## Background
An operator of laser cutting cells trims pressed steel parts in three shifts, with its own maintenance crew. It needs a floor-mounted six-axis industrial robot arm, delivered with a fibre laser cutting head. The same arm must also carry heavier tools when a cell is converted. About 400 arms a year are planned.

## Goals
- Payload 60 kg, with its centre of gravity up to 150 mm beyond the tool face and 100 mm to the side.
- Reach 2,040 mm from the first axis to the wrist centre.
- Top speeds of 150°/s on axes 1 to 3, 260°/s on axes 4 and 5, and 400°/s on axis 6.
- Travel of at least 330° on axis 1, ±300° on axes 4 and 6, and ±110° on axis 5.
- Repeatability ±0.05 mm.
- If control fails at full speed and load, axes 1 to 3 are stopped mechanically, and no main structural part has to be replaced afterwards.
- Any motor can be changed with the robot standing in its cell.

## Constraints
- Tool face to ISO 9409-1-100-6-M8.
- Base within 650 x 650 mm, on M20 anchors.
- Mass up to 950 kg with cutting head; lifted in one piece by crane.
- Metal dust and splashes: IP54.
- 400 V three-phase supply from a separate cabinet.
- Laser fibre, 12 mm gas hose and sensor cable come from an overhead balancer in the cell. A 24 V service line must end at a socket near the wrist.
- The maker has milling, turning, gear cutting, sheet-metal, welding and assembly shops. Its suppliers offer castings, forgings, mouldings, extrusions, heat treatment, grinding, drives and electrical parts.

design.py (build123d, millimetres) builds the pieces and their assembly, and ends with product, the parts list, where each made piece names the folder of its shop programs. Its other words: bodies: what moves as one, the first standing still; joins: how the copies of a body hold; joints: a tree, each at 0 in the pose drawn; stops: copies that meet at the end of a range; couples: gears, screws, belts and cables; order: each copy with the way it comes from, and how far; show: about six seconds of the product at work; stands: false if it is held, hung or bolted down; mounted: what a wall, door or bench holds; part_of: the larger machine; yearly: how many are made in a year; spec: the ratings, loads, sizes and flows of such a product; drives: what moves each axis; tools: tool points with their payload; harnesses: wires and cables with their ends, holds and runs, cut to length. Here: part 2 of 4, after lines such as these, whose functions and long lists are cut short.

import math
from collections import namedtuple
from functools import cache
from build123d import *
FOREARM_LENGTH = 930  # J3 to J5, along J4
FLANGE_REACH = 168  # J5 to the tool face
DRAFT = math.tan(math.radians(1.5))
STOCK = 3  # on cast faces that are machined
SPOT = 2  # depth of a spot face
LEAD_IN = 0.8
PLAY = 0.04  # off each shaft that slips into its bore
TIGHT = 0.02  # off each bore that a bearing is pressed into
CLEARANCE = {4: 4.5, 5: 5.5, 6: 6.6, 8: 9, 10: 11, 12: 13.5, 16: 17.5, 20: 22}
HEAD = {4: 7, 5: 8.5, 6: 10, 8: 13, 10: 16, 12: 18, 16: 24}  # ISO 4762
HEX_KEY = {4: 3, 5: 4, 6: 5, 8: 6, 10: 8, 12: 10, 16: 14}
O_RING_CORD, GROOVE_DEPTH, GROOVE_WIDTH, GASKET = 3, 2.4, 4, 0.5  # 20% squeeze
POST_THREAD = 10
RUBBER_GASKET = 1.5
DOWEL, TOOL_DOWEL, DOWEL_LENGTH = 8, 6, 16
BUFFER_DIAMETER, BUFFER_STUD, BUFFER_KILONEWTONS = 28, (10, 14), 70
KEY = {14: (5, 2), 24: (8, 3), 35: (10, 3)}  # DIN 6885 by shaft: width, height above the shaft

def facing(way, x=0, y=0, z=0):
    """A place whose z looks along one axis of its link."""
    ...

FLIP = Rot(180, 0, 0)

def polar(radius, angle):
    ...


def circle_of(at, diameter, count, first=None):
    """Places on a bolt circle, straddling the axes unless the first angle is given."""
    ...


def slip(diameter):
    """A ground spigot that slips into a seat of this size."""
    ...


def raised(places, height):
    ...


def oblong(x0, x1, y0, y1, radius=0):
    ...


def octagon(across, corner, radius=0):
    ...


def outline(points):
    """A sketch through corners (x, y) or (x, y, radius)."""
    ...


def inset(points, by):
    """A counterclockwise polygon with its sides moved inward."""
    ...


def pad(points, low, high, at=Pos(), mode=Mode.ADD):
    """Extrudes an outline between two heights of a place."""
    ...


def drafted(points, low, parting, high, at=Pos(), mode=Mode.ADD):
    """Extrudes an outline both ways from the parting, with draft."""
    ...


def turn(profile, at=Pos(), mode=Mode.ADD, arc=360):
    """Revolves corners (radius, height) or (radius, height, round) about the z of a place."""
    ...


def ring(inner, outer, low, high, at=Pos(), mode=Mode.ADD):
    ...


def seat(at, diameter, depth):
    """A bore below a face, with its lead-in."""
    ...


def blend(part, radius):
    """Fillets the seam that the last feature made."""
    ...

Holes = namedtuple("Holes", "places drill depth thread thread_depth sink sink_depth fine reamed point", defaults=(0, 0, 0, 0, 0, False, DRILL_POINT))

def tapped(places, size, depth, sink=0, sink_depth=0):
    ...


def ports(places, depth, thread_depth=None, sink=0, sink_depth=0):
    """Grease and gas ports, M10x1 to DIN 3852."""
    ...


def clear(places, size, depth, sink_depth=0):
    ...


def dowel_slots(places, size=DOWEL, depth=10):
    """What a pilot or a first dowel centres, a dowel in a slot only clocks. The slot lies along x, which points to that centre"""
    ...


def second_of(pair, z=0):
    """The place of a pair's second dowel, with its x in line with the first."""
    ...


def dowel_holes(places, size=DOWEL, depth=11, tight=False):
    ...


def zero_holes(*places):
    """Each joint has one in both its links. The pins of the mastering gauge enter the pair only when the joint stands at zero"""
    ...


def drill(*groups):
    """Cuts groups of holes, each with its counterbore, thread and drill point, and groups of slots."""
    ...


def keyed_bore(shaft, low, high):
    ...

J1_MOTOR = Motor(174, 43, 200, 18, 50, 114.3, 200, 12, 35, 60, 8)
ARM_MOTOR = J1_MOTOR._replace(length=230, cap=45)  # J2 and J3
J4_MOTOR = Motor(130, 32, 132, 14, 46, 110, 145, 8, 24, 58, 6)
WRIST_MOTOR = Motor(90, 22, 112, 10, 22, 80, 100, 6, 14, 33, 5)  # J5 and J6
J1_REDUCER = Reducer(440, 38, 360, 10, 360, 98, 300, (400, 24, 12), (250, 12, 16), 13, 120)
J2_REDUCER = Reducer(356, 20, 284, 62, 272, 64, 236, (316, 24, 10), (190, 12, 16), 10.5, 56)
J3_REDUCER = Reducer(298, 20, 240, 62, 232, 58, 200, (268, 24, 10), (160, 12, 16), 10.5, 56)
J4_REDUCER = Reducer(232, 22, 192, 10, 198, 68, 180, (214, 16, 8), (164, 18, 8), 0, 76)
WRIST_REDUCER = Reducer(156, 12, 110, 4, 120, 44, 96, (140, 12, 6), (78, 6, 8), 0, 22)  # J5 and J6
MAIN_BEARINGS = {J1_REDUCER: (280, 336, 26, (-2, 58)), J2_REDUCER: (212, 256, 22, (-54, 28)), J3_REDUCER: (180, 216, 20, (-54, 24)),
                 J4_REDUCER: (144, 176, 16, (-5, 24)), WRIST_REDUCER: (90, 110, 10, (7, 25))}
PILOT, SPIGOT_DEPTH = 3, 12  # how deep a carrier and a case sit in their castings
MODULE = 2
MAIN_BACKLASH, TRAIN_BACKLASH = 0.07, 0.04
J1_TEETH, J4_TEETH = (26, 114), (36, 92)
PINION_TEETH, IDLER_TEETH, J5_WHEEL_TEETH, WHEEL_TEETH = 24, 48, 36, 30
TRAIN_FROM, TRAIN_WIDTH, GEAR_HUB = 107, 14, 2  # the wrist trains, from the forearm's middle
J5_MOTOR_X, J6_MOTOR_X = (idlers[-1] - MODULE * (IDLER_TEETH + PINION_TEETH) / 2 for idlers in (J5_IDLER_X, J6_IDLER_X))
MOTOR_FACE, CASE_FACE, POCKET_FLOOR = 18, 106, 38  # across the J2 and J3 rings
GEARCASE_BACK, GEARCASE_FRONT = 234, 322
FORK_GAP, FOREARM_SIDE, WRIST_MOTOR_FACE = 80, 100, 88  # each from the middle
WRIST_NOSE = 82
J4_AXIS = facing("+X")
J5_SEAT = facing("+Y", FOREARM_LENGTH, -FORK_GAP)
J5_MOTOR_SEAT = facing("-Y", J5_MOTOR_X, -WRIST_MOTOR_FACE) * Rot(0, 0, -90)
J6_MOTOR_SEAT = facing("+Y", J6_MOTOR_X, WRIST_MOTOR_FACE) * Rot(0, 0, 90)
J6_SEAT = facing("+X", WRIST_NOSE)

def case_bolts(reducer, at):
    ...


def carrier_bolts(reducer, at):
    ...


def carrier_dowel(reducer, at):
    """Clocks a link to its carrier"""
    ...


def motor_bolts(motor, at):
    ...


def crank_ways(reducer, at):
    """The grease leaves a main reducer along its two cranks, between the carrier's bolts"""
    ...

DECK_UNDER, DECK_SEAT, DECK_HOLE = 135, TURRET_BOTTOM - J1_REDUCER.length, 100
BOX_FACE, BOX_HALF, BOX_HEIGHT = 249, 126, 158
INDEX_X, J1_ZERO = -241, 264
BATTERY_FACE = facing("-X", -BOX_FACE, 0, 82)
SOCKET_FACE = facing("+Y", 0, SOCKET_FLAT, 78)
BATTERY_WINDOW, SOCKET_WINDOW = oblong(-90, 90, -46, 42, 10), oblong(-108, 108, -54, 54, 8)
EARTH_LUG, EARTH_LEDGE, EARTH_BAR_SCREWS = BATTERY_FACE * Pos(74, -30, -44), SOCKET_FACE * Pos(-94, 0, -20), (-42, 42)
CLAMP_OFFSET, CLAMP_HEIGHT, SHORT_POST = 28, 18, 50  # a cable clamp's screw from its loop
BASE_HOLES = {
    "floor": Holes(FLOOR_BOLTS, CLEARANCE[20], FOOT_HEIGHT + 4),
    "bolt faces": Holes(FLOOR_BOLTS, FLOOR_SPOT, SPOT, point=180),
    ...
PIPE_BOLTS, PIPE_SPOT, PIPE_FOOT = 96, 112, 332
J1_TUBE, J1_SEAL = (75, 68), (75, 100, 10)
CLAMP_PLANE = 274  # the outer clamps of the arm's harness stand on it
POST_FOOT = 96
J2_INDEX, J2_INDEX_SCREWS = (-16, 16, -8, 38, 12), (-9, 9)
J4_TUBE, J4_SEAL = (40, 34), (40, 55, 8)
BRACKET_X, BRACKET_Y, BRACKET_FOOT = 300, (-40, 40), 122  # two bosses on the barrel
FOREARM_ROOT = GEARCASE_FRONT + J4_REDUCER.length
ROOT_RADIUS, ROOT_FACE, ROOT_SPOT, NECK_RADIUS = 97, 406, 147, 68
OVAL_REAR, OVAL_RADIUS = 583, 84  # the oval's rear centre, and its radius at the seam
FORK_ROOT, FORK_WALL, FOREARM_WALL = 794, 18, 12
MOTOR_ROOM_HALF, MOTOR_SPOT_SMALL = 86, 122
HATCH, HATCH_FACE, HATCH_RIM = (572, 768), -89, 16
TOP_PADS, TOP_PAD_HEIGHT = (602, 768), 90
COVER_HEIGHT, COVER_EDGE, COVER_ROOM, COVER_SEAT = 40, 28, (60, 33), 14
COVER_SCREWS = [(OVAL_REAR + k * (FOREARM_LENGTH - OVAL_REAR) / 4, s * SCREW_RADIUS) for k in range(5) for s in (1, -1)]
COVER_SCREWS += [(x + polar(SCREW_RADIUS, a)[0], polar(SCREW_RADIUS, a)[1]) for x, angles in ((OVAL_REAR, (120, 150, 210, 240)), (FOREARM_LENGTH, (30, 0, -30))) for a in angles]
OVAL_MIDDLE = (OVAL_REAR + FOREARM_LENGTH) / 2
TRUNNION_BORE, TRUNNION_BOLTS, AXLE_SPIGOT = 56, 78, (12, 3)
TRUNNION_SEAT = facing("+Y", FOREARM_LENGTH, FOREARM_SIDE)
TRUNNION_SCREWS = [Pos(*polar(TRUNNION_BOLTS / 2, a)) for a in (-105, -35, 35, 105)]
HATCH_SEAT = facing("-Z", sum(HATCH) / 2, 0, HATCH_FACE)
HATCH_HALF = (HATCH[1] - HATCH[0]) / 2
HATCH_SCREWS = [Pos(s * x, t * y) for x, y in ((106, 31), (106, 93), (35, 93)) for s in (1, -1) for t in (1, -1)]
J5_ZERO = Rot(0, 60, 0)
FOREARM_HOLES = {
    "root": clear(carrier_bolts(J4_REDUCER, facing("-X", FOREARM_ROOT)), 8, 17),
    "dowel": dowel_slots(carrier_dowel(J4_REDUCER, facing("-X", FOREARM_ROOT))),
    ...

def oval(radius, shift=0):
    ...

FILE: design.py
@cache
def forearm_room():
    """The motor room's core, with prints through the neck and the hatch."""
    inside, neck = OVAL_RADIUS - FOREARM_WALL + 2, NECK_RADIUS - FOREARM_WALL
    with BuildPart() as room:
        rear = OVAL_REAR - inside
        pad([(rear + 2, -inside, inside - 4), (FORK_ROOT - FORK_WALL, -inside, 6), (FORK_ROOT - FORK_WALL, inside, 6), (rear + 2, inside, inside - 4)], -MOTOR_ROOM_HALF, MOTOR_ROOM_HALF, facing("-Y"))
        fillet(room.edges().filter_by(Plane.XZ), 4)
        turn([(0, 340), (neck, 340), (neck, 478, 150), (neck + 9, 572), (0, 572)], J4_AXIS)  # it flares with the neck, for an even wall
        blend(room, 22)
        pad(oblong(*HATCH, -MOTOR_ROOM_HALF, MOTOR_ROOM_HALF, 8), HATCH_FACE - 35, -60)
    return room.part


@cache
def forearm_casting():
    side, half = facing("-Y"), FOREARM_SIDE + STOCK
    with BuildPart() as pads:
        for x in TOP_PADS:
            loft([Pos(0, 0, z) * outline(oblong(x - 13 - e, x + 13 + e, -38 - e, 38 + e, 8 + e)) for z, e in ((TOP_PAD_HEIGHT - 8, 8), (TOP_PAD_HEIGHT + STOCK, -STOCK))])
        drafted(oblong(OVAL_REAR - 50, FORK_ROOT + 50, 60, TOP_PAD_HEIGHT + STOCK - 0.5), -half, 0, half, side, Mode.INTERSECT)
    with BuildPart() as casting:
        drafted(oval(OVAL_RADIUS + FOREARM_SIDE * DRAFT), -half, 0, half, side)
        root = FOREARM_ROOT - PILOT - STOCK
        turn([(0, root), (ROOT_RADIUS, root), (ROOT_RADIUS, ROOT_FACE + SPOT), (NECK_RADIUS, ROOT_FACE + 2 * SPOT, 5), (NECK_RADIUS, 478, 150), (NECK_RADIUS + 9, 572), (0, 572)], J4_AXIS * Rot(0, 0, 180))
        blend(casting, 20)
        pad(oblong(root + 4, ROOT_FACE - 1, -20, 20, 4), 80, ROOT_RADIUS + 3, side)  # zero mark
        add(pads.part)
        drafted(oblong(HATCH[0] - HATCH_RIM - 3, HATCH[1] + HATCH_RIM + 3, HATCH_FACE - 5, -60), -half, 0, half, side)
        pad(oblong(FORK_ROOT, 1100, -FORK_GAP, FORK_GAP + 2, 14), -100, 100, mode=Mode.SUBTRACT)
        blend(casting, 4)
        ring(0, WRIST_REDUCER.outside + 4, 0, STOCK, J5_SEAT)
        add(forearm_room(), mode=Mode.SUBTRACT)
        for at, bore in forearm_bores():
            turn([(0, -30), (bore / 2 - STOCK - 1, -30), (bore / 2 - STOCK, STOCK + 1), (0, STOCK + 1)], at, Mode.SUBTRACT)
    return casting.part


# The wrist motors and the J5 reducer enter their bores from inside.
INNER_MOUTHS = [*((at * Pos(0, 0, GASKET) * FLIP, WRIST_MOTOR.spigot) for at in (J5_MOTOR_SEAT, J6_MOTOR_SEAT)), (J5_SEAT, WRIST_REDUCER.spigot)]


def forearm_bores():
    return [(facing("-Y", J5_MOTOR_X, -FOREARM_SIDE), WRIST_MOTOR.spigot), (facing("-Y", FOREARM_LENGTH, -FOREARM_SIDE), WRIST_REDUCER.spigot),
            (facing("+Y", J6_MOTOR_X, FOREARM_SIDE), WRIST_MOTOR.spigot), (TRUNNION_SEAT, TRUNNION_BORE)]


def make_forearm():
    with BuildPart() as forearm:
        add(forearm_casting())
        pad(oblong(FOREARM_ROOT - PILOT, 1100, -FOREARM_SIDE, FOREARM_SIDE), -120, 120, mode=Mode.INTERSECT)
        pad(oblong(-140, 140, -110, 110), 0, 10, HATCH_SEAT, Mode.SUBTRACT)
        pad(oblong(OVAL_REAR - 50, FORK_ROOT, -60, 60), TOP_PAD_HEIGHT, TOP_PAD_HEIGHT + STOCK, mode=Mode.SUBTRACT)
        ring(ROOT_SPOT, 2 * ROOT_RADIUS + 20, ROOT_FACE, ROOT_FACE + 8, J4_AXIS, Mode.SUBTRACT)
        seat(facing("-X", FOREARM_ROOT - PILOT), J4_REDUCER.carrier, PILOT)
        for at, bore in forearm_bores():
            seat(at, bore, 25)
        for at in (J5_MOTOR_SEAT, J6_MOTOR_SEAT):
            ring(0, MOTOR_SPOT_SMALL, -6, GASKET, at, Mode.SUBTRACT)
        ring(0, WRIST_REDUCER.outside + 6, 0, 6, J5_SEAT, Mode.SUBTRACT)
        for at, bore in INNER_MOUTHS:
            seat(at, bore, 2)
        drill(*FOREARM_HOLES.values())
    return forearm.part


COVER_HOLES = {
    "screws": Holes([Pos(x - OVAL_MIDDLE, z, COVER_HEIGHT) for x, z in COVER_SCREWS], CLEARANCE[6], COVER_HEIGHT + 1, 0, 0, 14, COVER_HEIGHT - COVER_SEAT),
    "grease": ports([Pos(s * 222, -s * 16, COVER_HEIGHT) for s in (1, -1)], 20, 20, 20, 4),
}


@cache
def cover_casting():
    with BuildPart() as room:
        drafted(oval(COVER_ROOM[0], OVAL_MIDDLE), -STOCK, -STOCK, COVER_ROOM[1])
        fillet(room.faces().sort_by(Axis.Z)[-1].edges(), 9)
        for plug in COVER_HOLES["grease"].places:
            turn([(0, -16), (13, -16, 3), (17, 0), (0, 0)], plug, Mode.SUBTRACT)
    with BuildPart() as casting:
        drafted(oval(OVAL_RADIUS, OVAL_MIDDLE), -STOCK, -STOCK, COVER_HEIGHT)
        fillet(casting.faces().sort_by(Axis.Z)[-1].edges(), COVER_EDGE)
        add(room.part, mode=Mode.SUBTRACT)
    return casting.part


def make_gear_cover():
    with BuildPart() as cover:
        add(cover_casting())
        split(bisect_by=Plane.XY)
        drill(*COVER_HOLES.values())
    return cover.part


# ---------------------------------------------------------------- wrist housing
WRIST_RADIUS, WRIST_RIGHT, WRIST_LEFT = 79, -65, 74
WRIST_SEAT = WRIST_REDUCER.length - FORK_GAP
WRIST_WEB, BEVEL_ROOM = 13, 60
SUPPORT_BEARING, WRIST_SEAL = (50, 72, 12), (56, 72, 8)  # 6910
SEAL_GAP = 2  # between the bearing and the seal, which is pressed in flush: the trunnion's lead-in ends short of the lip
SUPPORT_DEPTH = SUPPORT_BEARING[2] + SEAL_GAP + WRIST_SEAL[2]
# Two 6005 carry the J6 mitre shaft, between a shoulder and a circlip to DIN 472
MITRE_BEARING, MITRE_BEARINGS_AT, NOSE_CORE, NOSE_BORE, NOSE_BORE_FROM = (25, 47, 12), (39, 59), 40, 44, 20
NOSE_CIRCLIP, NOSE_GROOVE = (41.5, 49.5, 1.75), 1.85
NOSE_CIRCLIP_AT, NOSE_FLOOR = MITRE_BEARINGS_AT[1] + MITRE_BEARING[2], WRIST_NOSE - WRIST_REDUCER.tail - 2
J6_CASE_SCREWS = [place for place in circle_of(J6_SEAT, *WRIST_REDUCER.case_bolts[:2], 0) if abs(place.position.Y) < 40 or 40 < place.position.Y < 65]
WRIST_HOLES = {
    "J5 carrier": tapped(carrier_bolts(WRIST_REDUCER, facing("-Y", y=WRIST_SEAT)), 8, 20),
    "dowel": dowel_slots(carrier_dowel(WRIST_REDUCER, facing("-Y", y=WRIST_SEAT))),
    "zero": zero_holes(J5_ZERO * facing("+X", WRIST_RADIUS - 1.5, 66), facing("+Z", 54, 0, WRIST_RADIUS - 2)),
    "J6 case": tapped(J6_CASE_SCREWS, 6, 15),
    "grease": ports([Rot(0, a, 0) * facing("-X", -WRIST_RADIUS, 10) for a in (-30, 30)], 50, 12),
}


@cache
def wrist_room():
    """The bevel gears' core, with a print on each axis."""
    with BuildPart() as room:
        turn([(0, WRIST_SEAT + WRIST_WEB), (BEVEL_ROOM / 2, WRIST_SEAT + WRIST_WEB), (BEVEL_ROOM / 2 + 3, WRIST_LEFT), (BEVEL_ROOM / 2, WRIST_LEFT + 30), (0, WRIST_LEFT + 30)], facing("+Y"))
        turn([(0, 0), (NOSE_CORE / 2, 0), (NOSE_CORE / 2, WRIST_NOSE + 50), (0, WRIST_NOSE + 53)], facing("+X"))
    return room.part


@cache
def wrist_casting():
    across, well = facing("+Y"), WRIST_REDUCER.body / 2 + 4
    with BuildPart() as casting:
        turn([(0, 0), (WRIST_RADIUS - 3, 0), (WRIST_RADIUS - 2, WRIST_NOSE + 2 * STOCK), (0, WRIST_NOSE + 2 * STOCK)], facing("+X"))
        drafted(oblong(-10, WRIST_NOSE + STOCK + 1, -90, 90), WRIST_RIGHT, 0, WRIST_LEFT, across, Mode.INTERSECT)
        turn([(0, WRIST_RIGHT), (WRIST_RADIUS - 1.5, WRIST_RIGHT), (WRIST_RADIUS, 0), (WRIST_RADIUS - 2, WRIST_LEFT), (0, WRIST_LEFT)], across)
        blend(casting, 8)
        turn([(0, WRIST_RIGHT - 1), (well + 1, WRIST_RIGHT - 1), (well, WRIST_SEAT - PILOT, 2), (0, WRIST_SEAT - PILOT)], across, Mode.SUBTRACT)
        add(wrist_room(), mode=Mode.SUBTRACT)
    return casting.part


def make_wrist_housing():
    with BuildPart() as wrist:
        add(wrist_casting())
        ring(0, 200, 0, 2 * STOCK, J6_SEAT, Mode.SUBTRACT)
        seat(J6_SEAT, WRIST_REDUCER.spigot, WRIST_REDUCER.tail + 2)
        seat(facing("-Y", y=WRIST_SEAT - PILOT), WRIST_REDUCER.carrier, PILOT)
        seat(facing("+Y", y=WRIST_LEFT), SUPPORT_BEARING[1] - TIGHT, SUPPORT_DEPTH)
        ring(0, NOSE_BORE, NOSE_BORE_FROM, NOSE_FLOOR, facing("+X"), Mode.SUBTRACT)
        seat(facing("+X", NOSE_FLOOR), MITRE_BEARING[1], NOSE_FLOOR - MITRE_BEARINGS_AT[0])
        ring(0, NOSE_CIRCLIP[1], 0, NOSE_GROOVE, facing("+X", NOSE_CIRCLIP_AT), Mode.SUBTRACT)
        drill(*WRIST_HOLES.values())
    return wrist.part


# ---------------------------------------------------------------- gears and shafts
CentreGear = namedtuple("CentreGear", "teeth width bore bolt_circle bolt stand_off")
J1_WHEEL = CentreGear(J1_TEETH[1], 20, 88, 104, 6, 14)
J4_WHEEL = CentreGear(J4_TEETH[1], 18, 50, 64, 5, 31)
J1_PINION = dict(length=130, socket=56, socket_length=66, bore_depth=48, relief=6, relief_diameter=43, stem=42, width=22)
J4_PINION_WIDTH = 20
PINION_PROUD = 0.5  # a pinion is longer than its seat on the motor's shaft, so that the end washer clamps it
IDLER_BEARING, CROSS_BEARING = (15, 35, 11), (15, 32, 9)  # 6202, 6002
IDLER_LIP = TRAIN_WIDTH - IDLER_BEARING[2]
AXLE_COLLAR = TRAIN_FROM + IDLER_LIP - FOREARM_SIDE
IDLER_HUB, CIRCLIP, CIRCLIP_GROOVE = (44, 18), (30.5, 37, 1.5), 1.6  # DIN 472 for a 35 bore
MITRE_TEETH, MITRE_SHIM = 20, 1  # the shims are chosen to set the backlash
MITRE_TOE, MITRE_MOUNT, TRUNNION_FROM = 16, 37, 52  # from where J5 and J6 meet
MITRE_SEAT = (WRIST_MOTOR.shaft - PLAY / 2, MITRE_TOE + 0.2, MITRE_MOUNT + MITRE_SHIM)
TRAIN_TO = TRAIN_FROM + TRAIN_WIDTH
TRUNNION_FLANGE = (92, TRAIN_FROM - GEAR_HUB - FOREARM_SIDE)
KEY_LENGTH, KEY_PLACES = 12, (29, 113)
WASHER_THICKNESS = 2


def teeth_sketch(teeth, backlash):
    """Involute teeth of 20 degrees, the first on +x."""
    pitch, pressure = MODULE * teeth / 2, math.radians(20)
    base, root, tip = pitch * math.cos(pressure), pitch - 1.25 * MODULE, pitch + MODULE
    start = max(base, root)

    def point(radius, tooth, side):
        roll = math.acos(min(1, base / radius))
        half = (math.pi * MODULE / 2 - backlash) / (2 * pitch) + math.tan(pressure) - pressure - math.tan(roll) + roll
        return polar(radius, 360 * tooth / teeth + side * math.degrees(half))

    edges = []
    for k in range(teeth):
        for side in (-1, 1):
            edges.append(Edge.make_spline([point(start + (tip - start) * share, k, side) for share in (0, 0.1, 0.3, 0.6, 1)]))
            if start > root:
                edges.append(Edge.make_line(point(root, k, side), point(start, k, side)))
        edges.append(Edge.make_three_point_arc(*(point(tip, k, side) for side in (-1, 0, 1))))
        edges.append(Edge.make_three_point_arc(point(root, k, 1), point(root, k + 0.5, 0), point(root, k + 1, -1)))
    return Face(Wire(edges))


def wheel_holes(gear):
    return clear(circle_of(Pos(0, 0, gear.width), gear.bolt_circle, 6), gear.bolt, gear.width + 2, gear.bolt + 0.5)


def centre_gear(gear):
    with BuildPart() as wheel:
        extrude(teeth_sketch(gear.teeth, MAIN_BACKLASH), gear.width, dir=(0, 0, 1))
        seat(FLIP, gear.bore, gear.width)
        drill(wheel_holes(gear))
    return wheel.part


def make_j1_centre_gear():
    return centre_gear(J1_WHEEL)


def make_j4_centre_gear():
    return centre_gear(J4_WHEEL)


def make_j1_pinion():
    p = J1_PINION
    with BuildPart() as pinion:
        teeth_from = p["length"] - p["width"]
        turn([(0, 0), (p["socket"] / 2, 0), (p["socket"] / 2, p["socket_length"]), (p["stem"] / 2, p["socket_length"]), (p["stem"] / 2, teeth_from), (0, teeth_from)])
        extrude(Pos(0, 0, teeth_from) * teeth_sketch(J1_TEETH[0], MAIN_BACKLASH), p["width"], dir=(0, 0, 1))
        keyed_bore(J1_MOTOR.shaft, 0, p["bore_depth"])
        seat(FLIP, J1_MOTOR.shaft, 2)
        ring(0, p["relief_diameter"], p["bore_depth"] - p["relief"], p["bore_depth"], mode=Mode.SUBTRACT)  # chip room for the broach
        ring(0, CLEARANCE[8], 0, p["length"], mode=Mode.SUBTRACT)
        ring(0, 15, p["length"] - 10, p["length"], mode=Mode.SUBTRACT)
    return pinion.part


def keyed_gear(teeth, width, shaft, hub=0, backlash=TRAIN_BACKLASH):
    with BuildPart() as gear:
        extrude(teeth_sketch(teeth, backlash), width, dir=(0, 0, 1))
        if hub:
            ring(0, shaft + 10, -hub, 0)
        keyed_bore(shaft, -hub, width)
        seat(Pos(0, 0, -hub) * FLIP, shaft, 2)
    return gear.part


def make_j4_pinion():
    return keyed_gear(J4_TEETH[0], J4_PINION_WIDTH + PINION_PROUD, J4_MOTOR.shaft, backlash=MAIN_BACKLASH)


def make_wrist_pinion():
    return keyed_gear(PINION_TEETH, TRAIN_WIDTH + PINION_PROUD, WRIST_MOTOR.shaft)


def make_wrist_wheel():
    return keyed_gear(WHEEL_TEETH, TRAIN_WIDTH, WRIST_MOTOR.shaft, GEAR_HUB)


def make_j5_wheel():
    return keyed_gear(J5_WHEEL_TEETH, TRAIN_WIDTH, WRIST_MOTOR.shaft, GEAR_HUB)


def make_idler():
    with BuildPart() as idler:
        extrude(teeth_sketch(IDLER_TEETH, TRAIN_BACKLASH), TRAIN_WIDTH, dir=(0, 0, 1))
        ring(0, IDLER_HUB[0], TRAIN_WIDTH, IDLER_HUB[1])
        ring(0, IDLER_BEARING[1] - 4, 0, TRAIN_WIDTH, mode=Mode.SUBTRACT)
        seat(Pos(0, 0, IDLER_HUB[1]), IDLER_BEARING[1] - TIGHT, IDLER_HUB[1] - IDLER_LIP)
        ring(0, CIRCLIP[1], TRAIN_WIDTH, TRAIN_WIDTH + CIRCLIP_GROOVE, mode=Mode.SUBTRACT)
    return idler.part


# Turned pieces as (diameter, z) along their outside and along their bore.
Turned = namedtuple("Turned", "outside bore")


def steps(*sections, ends=0.5):
    """Corners of cylinders (diameter, from, to) in a row, with a chamfer at both ends (negative in a bore)."""
    points = [(d, z) for d, low, high in sections for z in (low, high)]
    (d0, z0), (d1, z1) = points[0], points[-1]
    return [(d0 - 2 * ends, z0), (d0, z0 + abs(ends)), *points[1:-1], (d1, z1 - abs(ends)), (d1 - 2 * ends, z1)] if ends else points


def eased(profile, *edges, by=0.8):
    """A profile with a lead-in at these of its shoulders' edges (diameter, z)."""
    points = []
    for k, (d, z) in enumerate(profile):
        rising = profile[k - 1][0] < d
        points += [(d, z)] if (d, z) not in edges else [(d - 2 * by, z), (d, z + 2 * by)] if rising else [(d, z - 2 * by), (d - 2 * by, z)]
    return points


def revolved(shape):
    bore = shape.bore or [(0, shape.outside[0][1]), (0, shape.outside[-1][1])]
    return turn([(d / 2, z) for d, z in shape.outside + bore[::-1]])


AXLE_TOP = AXLE_COLLAR + IDLER_BEARING[2] - 0.2
AXLE_FOOT = 0.4 - AXLE_SPIGOT[1]
AXLE = Turned(steps((AXLE_SPIGOT[0] - PLAY / 2, AXLE_FOOT, 0), (20, 0, AXLE_COLLAR), (IDLER_BEARING[0], AXLE_COLLAR, AXLE_TOP)), steps((CLEARANCE[6], AXLE_FOOT, AXLE_TOP), ends=0))
TRUNNION_END = FOREARM_SIDE + TRUNNION_FLANGE[1]
OUTER_SHOULDER = TRUNNION_END - CROSS_BEARING[2] - 0.1  # with the end float
SEAL_FROM = WRIST_LEFT - WRIST_SEAL[2]
# The reducer alone locates the wrist. The support bearing floats on the trunnion, clear of its shoulder, and the trunnion's spigot has the play to centre in that bearing.
TRUNNION_BODY, TRUNNION_SHOULDER = TRUNNION_BORE - 0.1, SEAL_FROM - SEAL_GAP + 0.6
TRUNNION = Turned(eased(steps((SUPPORT_BEARING[0] - PLAY / 2, TRUNNION_FROM, TRUNNION_SHOULDER), (TRUNNION_BODY, TRUNNION_SHOULDER, FOREARM_SIDE), (TRUNNION_FLANGE[0], FOREARM_SIDE, TRUNNION_END)),
                        (TRUNNION_BODY, TRUNNION_SHOULDER), by=0.5),
                  steps((CROSS_BEARING[1], TRUNNION_FROM, TRUNNION_FROM + CROSS_BEARING[2]), (28, TRUNNION_FROM + CROSS_BEARING[2], OUTER_SHOULDER),
                        (CROSS_BEARING[1], OUTER_SHOULDER, TRUNNION_END), ends=-0.5))
TRUNNION_HOLES = clear(raised(TRUNNION_SCREWS, TRUNNION_END), 5, TRUNNION_FLANGE[1] + 2)
CROSS_SHAFT = Turned(steps(MITRE_SEAT, (20, MITRE_SEAT[2], TRUNNION_FROM), (CROSS_BEARING[0], TRUNNION_FROM, TRUNNION_END - 0.2),
                           (WRIST_MOTOR.shaft - PLAY / 2, TRUNNION_END - 0.2, TRAIN_TO - 0.2)), [])
CROSS_SHAFT_HOLES = tapped([Pos(0, 0, TRAIN_TO - 0.2), Pos(0, 0, MITRE_SEAT[1]) * FLIP], 5, 12)
# It lies between the inner rings, so that the end screw's pull doesn't pass through the balls.
SPACER_SPAN = (TRUNNION_FROM + CROSS_BEARING[2], TRUNNION_END - CROSS_BEARING[2])
BEARING_SPACER = Turned(steps((20, *SPACER_SPAN)), steps((CROSS_BEARING[0] + 0.2, *SPACER_SPAN), ends=-0.3))
INPUT_END, INPUT_SHOULDER, INPUT_DEPTH, INPUT_KEYS = FORK_GAP - TRAIN_TO + 0.2, FORK_GAP - TRUNNION_END, 14, (-33, 6)
INPUT_SHAFT = Turned(steps((WRIST_MOTOR.shaft - PLAY / 2, INPUT_END, INPUT_SHOULDER), (20, INPUT_SHOULDER, -3), (WRIST_MOTOR.shaft - PLAY / 2, -3, INPUT_DEPTH)),
                     steps((CLEARANCE[5], INPUT_END, INPUT_DEPTH), ends=0))
# Its keyed stub floats in the reducer's input, and carries only torque.
MITRE_JOURNAL, MITRE_COLLAR, MITRE_STUB = MITRE_BEARING[0] + TIGHT / 2, (MITRE_BEARINGS_AT[0] + MITRE_BEARING[2], MITRE_BEARINGS_AT[1]), WRIST_NOSE - WRIST_REDUCER.tail
MITRE_SHAFT = Turned(eased(steps(MITRE_SEAT, (MITRE_JOURNAL, MITRE_SEAT[2], MITRE_COLLAR[0]), (30, *MITRE_COLLAR), (MITRE_JOURNAL, MITRE_COLLAR[1], MITRE_STUB),
                                 (MITRE_SEAT[0], MITRE_STUB, WRIST_NOSE + INPUT_DEPTH)), (MITRE_JOURNAL, MITRE_SEAT[2]), (MITRE_JOURNAL, MITRE_STUB), by=0.5), [])
MITRE_SPACER = Turned(steps((MITRE_BEARING[1] - 2 * PLAY, *MITRE_COLLAR), ends=0.3), steps((41, *MITRE_COLLAR), ends=-0.3))  # between the outer rings
MITRE_SHAFT_KEYS = (KEY_PLACES[0], WRIST_NOSE + INPUT_KEYS[1])
MITRE_SHAFT_HOLES = tapped([Pos(0, 0, MITRE_SEAT[1]) * FLIP], 5, 12)
J1_TUBE_FROM, J1_TUBE_LENGTH = DECK_SEAT + 4, 150
J4_TUBE_FROM, J4_TUBE_LENGTH, J4_TUBE_NOSE = GEARCASE_BACK + 2, 264, 110
PIPE_LENGTH, PIPE_FLANGE, PIPE_THREAD, PIPE_PITCH, GLAND_THREAD = 140, 10, 63, 1.5, 14
PIPE_NECK, PIPE_COLLAR = 82, (89, PIPE_LENGTH - 20)
PIPE_HOUSING = Turned(steps((110, 0, PIPE_FLANGE), (PIPE_NECK, PIPE_FLANGE, PIPE_COLLAR[1]), (*PIPE_COLLAR, PIPE_LENGTH), ends=1),
                      steps((70, 0, PIPE_LENGTH - GLAND_THREAD), (PIPE_THREAD, PIPE_LENGTH - GLAND_THREAD, PIPE_LENGTH), ends=-1))
PIPE_HOLES = clear(circle_of(Pos(0, 0, PIPE_FLANGE), PIPE_BOLTS, 4), 6, PIPE_FLANGE + 2)
LONG_POST = CLAMP_PLANE - POST_FOOT
POST_DIAMETER, POST_STUD, POST_RELIEF = 24, 18, 7.7


def tube(size, length, nose=0, stock=0):
    """Ground 0.05 over the carrier's bore; the lip seal runs on the same face. A nose passes that bore freely."""
    ground = size[0] + 0.05 + stock
    outside = steps((ground, 0, length - nose), ends=0.8 + stock / 2)
    if nose:
        outside[-1:] = [(size[0] - 1, length - nose), (size[0] - 1, length)]
    return Turned(outside, steps((size[1], 0, length), ends=-1))


def post(length):
    return Turned(steps((POST_THREAD, -POST_STUD, -3), (POST_RELIEF, -3, 0), (POST_DIAMETER, 0, length), ends=0.8), [])


def post_holes(length):
    """The clamp's thread, and a cross hole for the bar that tightens the post."""
    return tapped([Pos(0, 0, length)], 8, 16), Holes([facing("+X", POST_DIAMETER / 2, 0, 14)], 6, POST_DIAMETER + 2)


def turned_piece(shape, *holes):
    with BuildPart() as piece:
        revolved(shape)
        if holes:
            drill(*holes)
    return piece.part


def make_idler_axle():
    return turned_piece(AXLE)


def make_trunnion():
    return turned_piece(TRUNNION, TRUNNION_HOLES)


def keyed_shaft(shape, keys, *holes):
    width, height = KEY[WRIST_MOTOR.shaft]
    with BuildPart() as shaft:
        add(turned_piece(shape, *holes))
        for z in keys:
            pad(oblong(-width / 2, width / 2, z - KEY_LENGTH / 2, z + KEY_LENGTH / 2, width / 2), WRIST_MOTOR.shaft / 2 + height - width, 10, facing("+X"), Mode.SUBTRACT)
    return shaft.part


def make_cross_shaft():
    return keyed_shaft(CROSS_SHAFT, KEY_PLACES, CROSS_SHAFT_HOLES)


def make_input_shaft():
    return keyed_shaft(INPUT_SHAFT, INPUT_KEYS)


def make_mitre_shaft():
    return keyed_shaft(MITRE_SHAFT, MITRE_SHAFT_KEYS, MITRE_SHAFT_HOLES)


def make_mitre_spacer():
    return turned_piece(MITRE_SPACER)


def make_bearing_spacer():
    return turned_piece(BEARING_SPACER)


def make_j1_cable_tube():
    return turned_piece(tube(J1_TUBE, J1_TUBE_LENGTH))


def make_j4_cable_tube():
    return turned_piece(tube(J4_TUBE, J4_TUBE_LENGTH, J4_TUBE_NOSE))


def make_pipe_housing():
    return turned_piece(PIPE_HOUSING, PIPE_HOLES)


def make_short_post():
    return turned_piece(post(SHORT_POST), *post_holes(SHORT_POST))


def make_long_post():
    return turned_piece(post(LONG_POST), *post_holes(LONG_POST))


# Tool flange to ISO 9409-1-100-6-M8
FLANGE_THICKNESS = FLANGE_REACH - WRIST_NOSE - WRIST_REDUCER.length
TOOL_BOLTS, TOOL_RECESS, TOOL_RIM = 100, (63, 6), (125, FLANGE_THICKNESS - 12)
TOOL_FLANGE = Turned(eased(steps((WRIST_REDUCER.body, -PILOT, TOOL_RIM[1]), (*TOOL_RIM, FLANGE_THICKNESS), ends=0.8), TOOL_RIM),
                     steps((WRIST_REDUCER.carrier, -PILOT, 0), (24, 0, FLANGE_THICKNESS - TOOL_RECESS[1]), (TOOL_RECESS[0], FLANGE_THICKNESS - TOOL_RECESS[1], FLANGE_THICKNESS), ends=-0.5))
FLANGE_HOLES = {
    "tool": tapped(circle_of(Pos(0, 0, FLANGE_THICKNESS), TOOL_BOLTS, 6, 0), 8, 18),
    "dowel": Holes([Pos(*polar(TOOL_BOLTS / 2, 90), FLANGE_THICKNESS)], DOWEL, 11, reamed=True),  # H7
    "carrier": tapped([place * FLIP for place in carrier_bolts(WRIST_REDUCER, Pos())], 8, 16),
    "carrier dowel": dowel_slots([place * FLIP for place in carrier_dowel(WRIST_REDUCER, Pos())]),
    "zero": zero_holes(facing("+Y", 0, WRIST_REDUCER.body / 2 + 0.5, 7)),
}


def make_tool_flange():
    return turned_piece(TOOL_FLANGE, *FLANGE_HOLES.values())


# ---------------------------------------------------------------- plates and blocks
Plate = namedtuple("Plate", "outline thickness holes windows", defaults=((),))


def spots(places, frame):
    """Where places lie on a plate that stands at frame."""
    return [tuple(round(v, 3) for v in (frame.inverse() * place).position)[:2] for place in places]


GLAND_AT, HOLDER_SCREWS = (66, 24), [(-82, 0), (44, 0)]

SOCKET_Y, SOCKET_SCREWS = (-32, 32), [(x, y) for x in (-65, 65) for y in (-16, 16)]  # bulkhead housings of size 24B, 57 wide over their levers
# The line guide's bracket is bent to a Z: a foot on the elbow's barrel, an upright, and a deck that reaches back under the junction box.
BRACKET_SHEET, BRACKET_BEND, BRACKET_SIDES, BRACKET_CORNER = 6, 8, (-64, 100), 6
FOOT_FRONT, UPRIGHT_BACK, DECK_UNDERSIDE, DECK_REAR = 326, 264, 168, 124
DECK_SEAT_AT = Pos(0, 0, DECK_UNDERSIDE)
JUNCTION_BOX, JUNCTION_SCREWS = (142, 266, -4, 86, 58), [(160, 41), (236, 41)]
BAR_SIDE, BAR_FROM, BAR_TO, BAR_SCREWS = 20, 280, 728, (292, 316)
BAR_Y, BAR_UNDERSIDE = 69, 150  # the head plate passes beside it, and the turning forearm under it
BATTERY_PLATE = Plate(oblong(-122, 122, -72, 72, 8), 4,
                      [(*p, CLEARANCE[6]) for p in spots(BASE_HOLES["battery plate"].places, BATTERY_FACE)] + [(*GLAND_AT, 16.4)])
HOLDER_HOLES = tapped([Pos(x, y, BATTERY_PLATE.thickness) for x, y in HOLDER_SCREWS], 4, 6)
SOCKET_PLATE = Plate(oblong(-124, 124, -76, 76, 8), 4, [(*p, CLEARANCE[6]) for p in spots(BASE_HOLES["socket plate"].places, SOCKET_FACE)],
                     [oblong(-56, 56, y - 17.5, y + 17.5, 3) for y in SOCKET_Y])
SOCKET_HOLES = tapped([Pos(dx, y + dy, SOCKET_PLATE.thickness) for y in SOCKET_Y for dx, dy in SOCKET_SCREWS], 4, 6)
BATTERY_GASKET = Plate(BATTERY_PLATE.outline, RUBBER_GASKET, BATTERY_PLATE.holes[:-1], [BATTERY_WINDOW])
SOCKET_GASKET = SOCKET_PLATE._replace(thickness=RUBBER_GASKET, windows=[SOCKET_WINDOW])
HATCH_LID = Plate(oblong(-HATCH_HALF - HATCH_RIM, HATCH_HALF + HATCH_RIM, -99, 99, 6), 3, [(*p, CLEARANCE[5]) for p in spots(HATCH_SCREWS, Pos())])
HATCH_GASKET = HATCH_LID._replace(thickness=RUBBER_GASKET, windows=[oblong(-HATCH_HALF, HATCH_HALF, -MOTOR_ROOM_HALF, MOTOR_ROOM_HALF, 8)])
MOTOR_GASKET = Plate(octagon(WRIST_MOTOR.frame, 10, 2), GASKET,
                     [(0, 0, WRIST_MOTOR.spigot + 0.5)] + [(*p, CLEARANCE[6]) for p in spots(motor_bolts(WRIST_MOTOR, Pos()), Pos())])
COVER_GASKET = Plate(oval(OVAL_RADIUS, OVAL_MIDDLE), GASKET, [(*p, CLEARANCE[6]) for p in spots(COVER_HOLES["screws"].places, Pos())], [oval(COVER_ROOM[0], OVAL_MIDDLE)])
FOOT_HOLES = [*((BRACKET_X, y, CLEARANCE[8]) for y in BRACKET_Y), *((x, BAR_Y, CLEARANCE[6]) for x in BAR_SCREWS)]  # x, y, diameter
DECK_HOLES = [(x, y, CLEARANCE[6]) for x, y in JUNCTION_SCREWS]


def plate(shape, *holes):
    with BuildPart() as piece:
        with BuildSketch():
            add(outline(shape.outline))
            for window in shape.windows:
                add(outline(window), mode=Mode.SUBTRACT)
            for x, y, diameter in shape.holes:
                with Locations((x, y)):
                    Circle(diameter / 2, mode=Mode.SUBTRACT)
        extrude(amount=shape.thickness)
        if holes:
            drill(*holes)
    return piece.part


def make_battery_plate():
    return plate(BATTERY_PLATE, HOLDER_HOLES)


def make_socket_plate():
    return plate(SOCKET_PLATE, SOCKET_HOLES)


def make_battery_gasket():
    return plate(BATTERY_GASKET)


def make_socket_gasket():
    return plate(SOCKET_GASKET)


def make_hatch_lid():
    return plate(HATCH_LID)


def make_cover_gasket():
    return plate(COVER_GASKET)


def make_hatch_gasket():
    return plate(HATCH_GASKET)


def make_motor_gasket():
    return plate(MOTOR_GASKET)


def make_guide_bracket():
    (near, far), sheet, inner = BRACKET_SIDES, BRACKET_SHEET, BRACKET_BEND
    foot_top, deck_top, upright_front = BRACKET_FOOT + sheet, DECK_UNDERSIDE + sheet, UPRIGHT_BACK + sheet
    with BuildPart() as bracket:
        pad([(FOOT_FRONT, BRACKET_FOOT), (FOOT_FRONT, foot_top), (upright_front, foot_top, inner), (upright_front, deck_top, inner + sheet), (DECK_REAR, deck_top),
             (DECK_REAR, DECK_UNDERSIDE), (UPRIGHT_BACK, DECK_UNDERSIDE, inner), (UPRIGHT_BACK, BRACKET_FOOT, inner + sheet)], -far, -near, facing("-Y"))
        pad(oblong(DECK_REAR, FOOT_FRONT, near, far, BRACKET_CORNER), BRACKET_FOOT, deck_top, mode=Mode.INTERSECT)
        for x, y, diameter in FOOT_HOLES + DECK_HOLES:
            ring(0, diameter, BRACKET_FOOT, deck_top, Pos(x, y), Mode.SUBTRACT)
    return bracket.part


# The tool: x across, y up along the head, z = 0 on the tool face.
TOOL_FACE = facing("+X", FLANGE_REACH)
SPACER_SIDES, SPACER_LENGTH, SPACER_SCREWS = (50, 60), 72, (-18, 18)
ADAPTER, ADAPTER_SPIGOT = Plate(octagon(138, 51, 2), 14, []), (TOOL_RECESS[0] - 0.05, TOOL_RECESS[1] - 2)  # a square on its point, with its corners cut off
SPACER_DOWELS, HEAD_DOWELS = [(-17, -21), (17, 21)], [(-19, -106), (0, -76)]
ADAPTER_HOLES = {
    "flange": clear(circle_of(Pos(0, 0, ADAPTER.thickness), TOOL_BOLTS, 6, 0), 8, 15, 8.5),
    "dowel": dowel_slots([Rot(0, 0, 90) * Pos(TOOL_BOLTS / 2, 0) * FLIP]),  # blind, so that it keeps the pin in
    "spacer dowel": dowel_holes([Pos(*SPACER_DOWELS[0], ADAPTER.thickness)], TOOL_DOWEL),
    "spacer slot": dowel_slots(second_of(SPACER_DOWELS, ADAPTER.thickness), TOOL_DOWEL),
    "spacer": clear([Pos(0, y, -ADAPTER_SPIGOT[1]) * FLIP for y in SPACER_SCREWS], 8, 19, 8.5),
}
HEAD_PLATE_FROM = ADAPTER.thickness + SPACER_LENGTH
HEAD_PLATE = Plate(oblong(-54, 54, -114, 157, 3), 20, [])
HEAD_SCREWS = [(-14, -85), (14, -85)]
HEAD_SEAM = (131, 1.5, 0.8)  # y, width, depth
LINE_CLAMP = Pos(9, 104) * FLIP * Rot(0, 0, -115)
HEAD_PLATE_HOLES = {
    "spacer": tapped([Pos(x, 0) * FLIP for x in (-14, 14)], 8, 12),
    "head": tapped([Pos(x, y) * FLIP for x, y in HEAD_SCREWS], 6, 12),
    "spacer dowel": dowel_holes([Pos(*SPACER_DOWELS[0]) * FLIP], TOOL_DOWEL),
    "spacer slot": dowel_slots([place * FLIP for place in second_of(SPACER_DOWELS)], TOOL_DOWEL),
    "head dowels": dowel_holes([Pos(x, y) * FLIP for x, y in HEAD_DOWELS], TOOL_DOWEL, tight=True),
    "clamp": tapped([LINE_CLAMP], 8, 12),
    "gas in": ports([facing("+Y", -20, 157, 11)], 94, 9),
    "gas out": ports([Pos(-20, 62) * FLIP], 10),
}
SPACER_HOLES = {
    "adapter": tapped([Pos(0, y) * FLIP for y in SPACER_SCREWS], 8, 20),
    "adapter dowels": dowel_holes([Pos(x, y) * FLIP for x, y in SPACER_DOWELS], TOOL_DOWEL, tight=True),
    "plate dowels": dowel_holes([Pos(x, y, SPACER_LENGTH) for x, y in SPACER_DOWELS], TOOL_DOWEL, tight=True),
    "plate": clear([Pos(x, 0) * FLIP for x in (-14, 14)], 8, SPACER_LENGTH + 0.5, 12),
}
RISER = (BAR_FROM, FOOT_FRONT, -BAR_SIDE / 2, BAR_SIDE / 2, BAR_UNDERSIDE - BRACKET_FOOT - BRACKET_SHEET)
RISER_HOLES = clear([Pos(x, 0, RISER[4]) for x in BAR_SCREWS], 6, RISER[4] + 2)
BAR_HOLES = tapped([Pos(x, 0) * FLIP for x in BAR_SCREWS], 6, 14)
INDEX = dict(back=-8, front=10, half=26, foot=45, blade=4, height=110)
INDEX_HOLES = clear([Pos(0, y, INDEX["foot"]) for y in (-16, 16)], 6, INDEX["foot"] + 0.5, 7)
INDEX_ZERO = zero_holes(facing("+X", INDEX["front"], 0, J1_ZERO - BOX_HEIGHT))
J2_INDEX_HOLES = (clear([Pos(x, 0, J2_INDEX[4]) for x in J2_INDEX_SCREWS], 5, J2_INDEX[4] + 2),
                  zero_holes(facing("+Y", 0, J2_INDEX[3], J2_INDEX[4] / 2))._replace(depth=J2_INDEX[3] - J2_INDEX[2] + 1))


def block(x0, x1, y0, y1, height, *holes):
    with BuildPart() as piece:
        pad(oblong(x0, x1, y0, y1), 0, height)
        drill(*holes)
    return piece.part


def make_tool_adapter():
    with BuildPart() as adapter:
        add(plate(ADAPTER))
        revolved(Turned(steps((ADAPTER_SPIGOT[0], -ADAPTER_SPIGOT[1], 2), ends=LEAD_IN), []))
        drill(*ADAPTER_HOLES.values())
    return adapter.part


def make_head_plate():
    y, width, depth = HEAD_SEAM
    with BuildPart() as piece:
        add(plate(HEAD_PLATE, *HEAD_PLATE_HOLES.values()))
        pad(oblong(-60, 60, y - width / 2, y + width / 2), HEAD_PLATE.thickness - depth, HEAD_PLATE.thickness, mode=Mode.SUBTRACT)
    return piece.part


def make_tool_spacer():
    w, h = SPACER_SIDES
    return block(-w / 2, w / 2, -h / 2, h / 2, SPACER_LENGTH, *SPACER_HOLES.values())


def make_guide_riser():
    return block(*RISER, RISER_HOLES)


def make_guide_bar():
    return block(BAR_FROM, BAR_TO, -BAR_SIDE / 2, BAR_SIDE / 2, BAR_SIDE, BAR_HOLES)


def make_j1_index():
    i = INDEX
    with BuildPart() as index:
        pad(oblong(i["back"], i["front"], -i["half"], i["half"]), 0, i["foot"])
        pad(oblong(i["front"] - i["blade"], i["front"], -i["half"], i["half"]), i["foot"], i["height"])
        drill(INDEX_HOLES, INDEX_ZERO)
    return index.part


def make_j2_index():
    return block(*J2_INDEX, *J2_INDEX_HOLES)


# ---------------------------------------------------------------- bought: servo motors
MOTOR_PARTS = ("housing", "stator", "brake", "encoder", "cap", "rotor")


def socket_half(m):
    return {WRIST_MOTOR: 9, ARM_MOTOR: 23}.get(m, 17)


def motor_sockets(m):
    """Mouth and way out of the power socket and of the encoder socket."""
    side = m.frame / 2
    if m is WRIST_MOTOR:
        return [((side + 9, y, -32), (0, 0, -1)) for y in (-14, 14)]
    way = -1 if m is J4_MOTOR else 1
    return [((side + socket_half(m) + 2, 0, 30 - m.length + 24 * way), (0, 0, way)), ((0.42 * m.frame, 0, 13 - m.length - m.cap), (1, 0, 0))]


@cache
def motor_part(m, which):
    bore, drum, journal = m.frame - 16, 0.5 * m.frame, m.shaft + 6
    rear, stack_from = -m.length, -m.flange - 4
    stack_to, brake_to = round(0.68 * rear), rear + 10
    with BuildPart() as part:
        if which == "housing":
            section = octagon(m.frame, round(0.17 * m.frame), 3)
            for by, low, high in ((0, rear, stack_to - 1), (1, stack_to - 1, stack_to + 1), (0, stack_to + 1, -m.flange)):  # brake housing, seam, stack
                pad(inset(section, by), low, high)
            for bolt in motor_bolts(m, Pos()):
                ring(0, 2.4 * m.bolt, rear, -m.flange, bolt, Mode.SUBTRACT)
            pad(octagon(m.frame, round(0.11 * m.frame), 2), -m.flange, 0)
            revolved(Turned(steps((slip(m.spigot), -2, 4), ends=LEAD_IN), []))
            for (x, y, z), (_, _, way) in motor_sockets(m)[:2 if m is WRIST_MOTOR else 1]:
                half, length = socket_half(m), 18 if m is WRIST_MOTOR else 44
                pad(oblong(m.frame / 2 - 4, x + half - 2, y - half, y + half, 3), *sorted((z, z - way * length)))
            ring(0, bore, brake_to, -m.flange, mode=Mode.SUBTRACT)
            ring(0, journal + 0.1, rear, 4, mode=Mode.SUBTRACT)
            drill(Holes(motor_bolts(m, Pos()), m.bolt if m is WRIST_MOTOR else CLEARANCE[m.bolt], m.flange))
        elif which == "stator":
            turn([(drum / 2 + 1, stack_to + 10), (drum / 2 + 4, stack_to, 2), (bore / 2 - 3, stack_to, 2), (bore / 2, stack_to + 10),
                  (bore / 2, stack_from - 10), (bore / 2 - 3, stack_from, 2), (drum / 2 + 4, stack_from, 2), (drum / 2 + 1, stack_from - 10)])
        elif which == "brake":
            ring(journal + 1, bore, brake_to, stack_to - 4)
        elif which == "encoder":
            ring(0, 0.3 * m.frame, rear - m.cap + 8, rear)
            ring(0, 10.1, rear - 8, rear, mode=Mode.SUBTRACT)
        elif which == "cap":
            rim, top = octagon(m.frame, m.corner + 5, 9), rear - m.cap
            collar = m.cap * (0.55 if m is J4_MOTOR else 0.16)
            loft([Pos(0, 0, rear - z) * outline(inset(rim, by)) for z, by in ((0, 0), (collar, 0.3), (collar + 4, 6))], ruled=True)
            dome = octagon(0.5 * m.frame, 0.1 * m.frame, 8)
            loft([Pos(0, 0, z) * outline(inset(dome, by)) for z, by in ((rear - 2, 0), (top + 4, 1), (top, 5))], ruled=True)
            if m is not WRIST_MOTOR:
                pad(oblong(0, 0.42 * m.frame, -0.17 * m.frame, 0.17 * m.frame, 4), top + 2, rear - 4)
                for rib in (-0.1 * m.frame, 0.1 * m.frame):
                    pad(oblong(-0.27 * m.frame, 0.44 * m.frame, rib - 2, rib + 2), top + 6, rear - 4)
                    pad(oblong(rib - 2, rib + 2, -0.27 * m.frame, 0.27 * m.frame), top + 6, rear - 4)
                for screw in circle_of(Pos(0, 0, rear - collar - 4) * FLIP, 0.56 * m.frame, 4):
                    ring(0, 12, 0, m.cap, screw, Mode.SUBTRACT)
                    ring(HEX_KEY[4], HEAD[4], -1, 4, screw)
            ring(0, 0.3 * m.frame + 4, top + 5, rear, mode=Mode.SUBTRACT)
        else:
            width, height = KEY[m.shaft]
            shoulder = m.shaft_length - {WRIST_MOTOR: TRAIN_WIDTH, J4_MOTOR: J4_PINION_WIDTH}.get(m, 54)
            revolved(Turned(steps((10, rear - 7, rear + 1), (journal, rear + 1, stack_to + 10), (drum, stack_to + 10, stack_from - 10), (journal, stack_from - 10, shoulder),
                                  (m.shaft - PLAY / 2, shoulder, m.shaft_length)), []))
            pad(oblong(-width / 2, width / 2, max(shoulder + 1, m.shaft_length - 44), m.shaft_length - 1, width / 2), 0, m.shaft / 2 + height, facing("+X"))
            drill(tapped([Pos(0, 0, m.shaft_length)], m.draw_bolt, 3 * m.draw_bolt))
    return part.part


# ---------------------------------------------------------------- bought: cycloidal reducers
CENTRE_GEARS = {J1_REDUCER: (J1_WHEEL, J1_TUBE), J4_REDUCER: (J4_WHEEL, J4_TUBE)}
O_RING_AT = -5
ARM_SHAFT_END = MOTOR_FACE + ARM_MOTOR.shaft_length - CASE_FACE


@cache
def reducer_part(r, which):
    bore, outer, width, places = MAIN_BEARINGS[r]
    first, last, mean = places[0], places[1] + width, min((bore + outer) / 2, r.carrier)
    pocket = r.length - 26 if r in CENTRE_GEARS else r.length - 8
    races = [(r.input + 8, z, z + 8) for z in (2, pocket - 11)]  # the input's own two bearings
    journal = [races[0], (r.input, races[0][2], races[1][1]), races[1], (r.input, races[1][2], pocket - 1)]
    with BuildPart() as part:
        if which == "case":
            spigot = min(r.tail, SPIGOT_DEPTH - 2)
            tail = [(r.spigot - 14, -r.tail, -spigot)] if r.tail > spigot else []
            revolved(Turned(steps(*tail, (slip(r.spigot), -spigot, 0), (r.outside, 0, r.flange), (r.body, r.flange, r.length - 7), ends=0.8),
                            steps((mean + 1, -r.tail, last + 1), (r.carrier + 2, last + 1, r.length - 7), ends=0)))
            for z in places:
                ring(0, outer, z, z + width, mode=Mode.SUBTRACT)
            size, top = r.case_bolts[2], Pos(0, 0, r.flange)
            if r is WRIST_REDUCER:
                drill(Holes(case_bolts(r, top), size, r.flange), clear(circle_of(top, *r.case_bolts[:2], 0), size, r.flange))
            else:
                drill(clear(case_bolts(r, top), size, r.flange, r.sunk))
                ring(r.spigot - 2 * GROOVE_DEPTH, r.spigot, O_RING_AT - GROOVE_WIDTH / 2, O_RING_AT + GROOVE_WIDTH / 2, mode=Mode.SUBTRACT)
        elif which == "bearing":
            ring(bore, outer, 0, width)
        elif which == "carrier":
            revolved(Turned(steps((mean - 1, 1 - r.tail, first - PLAY), (bore - 0.06, first - PLAY, last + PLAY), (mean - 1, last + PLAY, last + 2), (slip(r.carrier), last + 2, r.length)), []))
            drill(dowel_holes(carrier_dowel(r, Pos(0, 0, r.length)), depth=DOWEL_LENGTH / 2, tight=True))
            ring(0, r.input + 0.1, -r.tail, pocket, mode=Mode.SUBTRACT)
            for diameter, low, high in races * (r.tail < SPIGOT_DEPTH):
                ring(0, diameter + 0.1, low - 0.05, high + 0.05, mode=Mode.SUBTRACT)
            size = r.carrier_bolts[2]
            if r is WRIST_REDUCER:
                drill(clear(carrier_bolts(r, Pos(0, 0, 1 - r.tail) * FLIP), size, r.length + r.tail, 9))
            else:
                drill(tapped(carrier_bolts(r, Pos(0, 0, r.length)), size, 2 * size + 4))
            if r in (J1_REDUCER, J2_REDUCER, J3_REDUCER):  # the ways past cranks and discs are drawn as plain bores
                for crank in crank_ways(r, Pos()):
                    ring(0, 10, -r.tail, r.length, crank, Mode.SUBTRACT)
                ring(0, 8, -mean / 2, mean / 2, facing("+Y", z=(first + last) / 2), Mode.SUBTRACT)
            if r in CENTRE_GEARS:
                ring(0, CENTRE_GEARS[r][1][0], 0, r.length, mode=Mode.SUBTRACT)
        elif r in CENTRE_GEARS:
            gear, (outside, _) = CENTRE_GEARS[r]
            revolved(Turned(steps((gear.bore - PLAY, -gear.stand_off - 8, -gear.stand_off), (r.input, -gear.stand_off, races[0][1]), *journal),
                            steps((outside + 3, -gear.stand_off - 8, pocket - 1), ends=0)))
            drill(tapped(circle_of(Pos(0, 0, -gear.stand_off) * FLIP, gear.bolt_circle, 6), gear.bolt, 15))
        elif r is WRIST_REDUCER:
            revolved(Turned(steps((r.input, 1 - r.tail, races[0][1]), *journal), []))
            keyed_bore(WRIST_MOTOR.shaft, -r.tail, INPUT_DEPTH + 1)
            drill(tapped([Pos(0, 0, INPUT_DEPTH + 1) * FLIP], 5, 14))
        else:
            revolved(Turned(steps((r.input, ARM_SHAFT_END - 48, pocket - 1), ends=1), steps((CLEARANCE[8], ARM_SHAFT_END - 48, ARM_SHAFT_END + 12), (15, ARM_SHAFT_END + 12, pocket - 1), ends=0)))
            keyed_bore(ARM_MOTOR.shaft, ARM_SHAFT_END - 48, ARM_SHAFT_END)
    return part.part


# ---------------------------------------------------------------- bought: standard parts
@cache
def cap_screw(size, length):
    with BuildPart() as screw:
        revolved(Turned(steps((size, -length, 0), (HEAD[size], 0, size), ends=size / 12), []))
        with BuildSketch(Plane.XY.offset(size)):
            RegularPolygon(HEX_KEY[size] / 2, 6, major_radius=False)
        extrude(amount=-0.55 * size, mode=Mode.SUBTRACT)
    return screw.part


def hex_bolt(size, length, across, head):
    with BuildPart() as bolt:
        with BuildSketch():
            RegularPolygon(across / 2, 6, major_radius=False)
        extrude(amount=head)
        ring(0, size, -length, 0)
    return bolt.part


def grease_plug():
    with BuildPart() as plug:
        ring(0, 10, -10, 0)
        with BuildSketch():
            RegularPolygon(2.5, 6, major_radius=False)
        extrude(amount=-5, mode=Mode.SUBTRACT)
    return plug.part


@cache
def plain_ring(inner, outer, width):
    with BuildPart() as piece:
        ring(inner, outer, 0, width)
    return piece.part


def inner_ring(bore, outside, width):
    return plain_ring(bore, bore + 0.32 * (outside - bore), width)


def outer_ring(bore, outside, width):
    return plain_ring(bore + 0.32 * (outside - bore) + 0.04, outside, width)


def support_ring(side):
    """One ring of the wrist's support bearing; the row of balls goes with the inner ring."""
    bore, outside, width = SUPPORT_BEARING
    inner = side is inner_ring
    with BuildPart() as piece:
        add(side(*SUPPORT_BEARING))
        with Locations((0, 0, width / 2)):
            Torus(bore / 2 + 0.16 * (outside - bore), 3 - PLAY * inner, mode=Mode.ADD if inner else Mode.SUBTRACT)
    return piece.part


def lip_seal(bore, outside, width):
    a, b = bore / 2 - 0.3, outside / 2 + 0.15  # lip and jacket as they are before fitting
    with BuildPart() as seal:
        turn([(a, 2), (a + 2, 2), (a + 3, width - 2), (b - 2, width - 2), (b - 2, 0), (b, 0), (b, width), (a + 1, width)])
    return seal.part


def o_ring_bore(r):
    return round(r.spigot - 2 * GROOVE_DEPTH, 1)


def o_ring(bore):
    with BuildPart() as seal:
        Torus((bore + O_RING_CORD) / 2, O_RING_CORD / 2)
    return seal.part


def parallel_key():
    width, height = KEY[WRIST_MOTOR.shaft]
    top = WRIST_MOTOR.shaft / 2 + height
    with BuildPart() as key:
        pad(oblong(-width / 2, width / 2, -KEY_LENGTH / 2, KEY_LENGTH / 2, width / 2), top - width, top, facing("+X"))
    return key.part


def circlip(inner, outer, thickness):
    with BuildPart() as clip:
        ring(inner, outer, 0, thickness)
        pad(oblong(0, outer, -5, 5), 0, thickness, mode=Mode.SUBTRACT)
    return clip.part


FITTING_MOUTH = facing("-X", -28, 0, 13)


def gas_elbow():
    with BuildPart() as elbow:
        revolved(Turned(steps((10, -7, 0), (16, 0, 24)), []))
        ring(0, 19, -26, 0, FITTING_MOUTH)
        ring(0, 5, -7, 17, mode=Mode.SUBTRACT)
        ring(0, 4.5, -28, 0, FITTING_MOUTH, Mode.SUBTRACT)
    return elbow.part


def mitre_gear():
    """A stock mitre gear; its apex is the origin."""
    cone, face = MODULE * MITRE_TEETH / 2 * math.sqrt(2), 11
    flank = [(-2.6, 1.86), (-1.73, 1.86), (-1.2, 1.82), (-0.6, 1.71), (0, 1.55), (0.7, 1.3), (1.4, 1.01), (2, 0.72)]  # height above the pitch cone, half thickness

    def at(along, height, aside=0):
        f = along / cone
        return (along + f * height) / math.sqrt(2), f * aside, (along - f * height) / math.sqrt(2)

    tooth = Solid.make_loft([Wire.make_polygon([at(d, h, w) for h, w in flank] + [at(d, h, -w) for h, w in flank[::-1]]) for d in (cone - face, cone)], ruled=True)
    with BuildPart() as gear:
        toe, heel = at(cone - face - 0.5, -2.4)[::2], at(cone + 0.5, -2.4)[::2]
        turn([(0, toe[1]), toe, heel, (17, heel[1] + 1.6), (17, MITRE_MOUNT), (0, MITRE_MOUNT)])
        add([Rot(0, 0, 360 * k / MITRE_TEETH) * tooth for k in range(MITRE_TEETH)])
        keyed_bore(WRIST_MOTOR.shaft, MITRE_TOE, MITRE_MOUNT)
        ring(0, 20, 0, MITRE_TOE, mode=Mode.SUBTRACT)
    return gear.part


CLAMP_FOOT = 3


@cache
def cable_clamp(bore):
    """A rubber-lined clamp: its screw at the origin, its loop along x."""
    loop = facing("+X", 0, CLAMP_OFFSET, CLAMP_HEIGHT)
    with BuildPart() as clamp:
        pad(oblong(-10, 10, -10, CLAMP_OFFSET + 4, 3), 0, CLAMP_FOOT)
        pad(oblong(-10, 10, CLAMP_OFFSET - 6, CLAMP_OFFSET + 6), 0, CLAMP_HEIGHT)
        ring(0, bore + 5, -10, 10, loop)
        ring(0, bore, -10, 10, loop, Mode.SUBTRACT)
        ring(0, 8.4, 0, CLAMP_FOOT, mode=Mode.SUBTRACT)
    return clamp.part


TIE_BRIDGE = 7


def tie_mount():
    """Its screw at the origin; the bundle lies along x on its bridge."""
    with BuildPart() as mount:
        pad(oblong(-10, 10, -10, CLAMP_OFFSET + 8, 3), 0, CLAMP_FOOT)
        pad(oblong(-10, 10, CLAMP_OFFSET - 8, CLAMP_OFFSET + 8, 3), 0, TIE_BRIDGE)
        pad(oblong(-4.5, 4.5, CLAMP_OFFSET - 8, CLAMP_OFFSET + 8), CLAMP_FOOT, TIE_BRIDGE - 2, mode=Mode.SUBTRACT)
        ring(0, 8.4, 0, CLAMP_FOOT, mode=Mode.SUBTRACT)
    return mount.part


def crash_buffer(kind):
    thread, stud = BUFFER_STUD
    with BuildPart() as buffer:
        revolved(Turned(steps((thread, -stud, 0), (BUFFER_DIAMETER, 0, kind.length), ends=1), []))
        ring(0, BUFFER_DIAMETER - 6, 3, kind.length - 3, mode=Mode.SUBTRACT)
        ring(0, 3, kind.length - 3, kind.length, mode=Mode.SUBTRACT)  # vent
    return buffer.part


EARTH_BAR, EARTH_TERMINALS, EARTH_PITCH = (14, 100, 13), 9, 8  # width, length, height
EARTH_BAR_HOLES = Holes([Pos(0, y, EARTH_BAR[2]) for y in EARTH_BAR_SCREWS], CLEARANCE[6], EARTH_BAR[2], 0, 0, 12, 5)


def earth_bar():
    width, length, height = EARTH_BAR
    with BuildPart() as bar:
        pad(oblong(-width / 2, width / 2, -length / 2, length / 2), SPOT + 1, height)
        for y in EARTH_BAR_SCREWS:
            ring(0, width - 1, 0, SPOT + 1, Pos(0, y))
        for k in range(EARTH_TERMINALS):
            ring(0, 6, height, height + 4, Pos(0, EARTH_PITCH * (k - (EARTH_TERMINALS - 1) / 2)))
        drill(EARTH_BAR_HOLES)
    return bar.part


GLAND_GRIP = (40, 56)  # from, to


def split_gland(bore):
    neck, (grip, end) = bore / 2 + 9, GLAND_GRIP
    with BuildPart() as gland:
        with BuildSketch():
            RegularPolygon(35, 6, major_radius=False)
        extrude(amount=8)
        turn([(0, -GLAND_THREAD), (PIPE_THREAD / 2, -GLAND_THREAD), (PIPE_THREAD / 2, 14, 3), (neck + 3, 14, 4), (neck - 3, end, 3), (0, end)])
        turn([(0, -GLAND_THREAD), (26, -GLAND_THREAD), (26, 8), (neck - 2, 8), (neck - 5, grip), (bore / 2, grip, 2), (bore / 2, end), (0, end)], mode=Mode.SUBTRACT)
    return gland.part
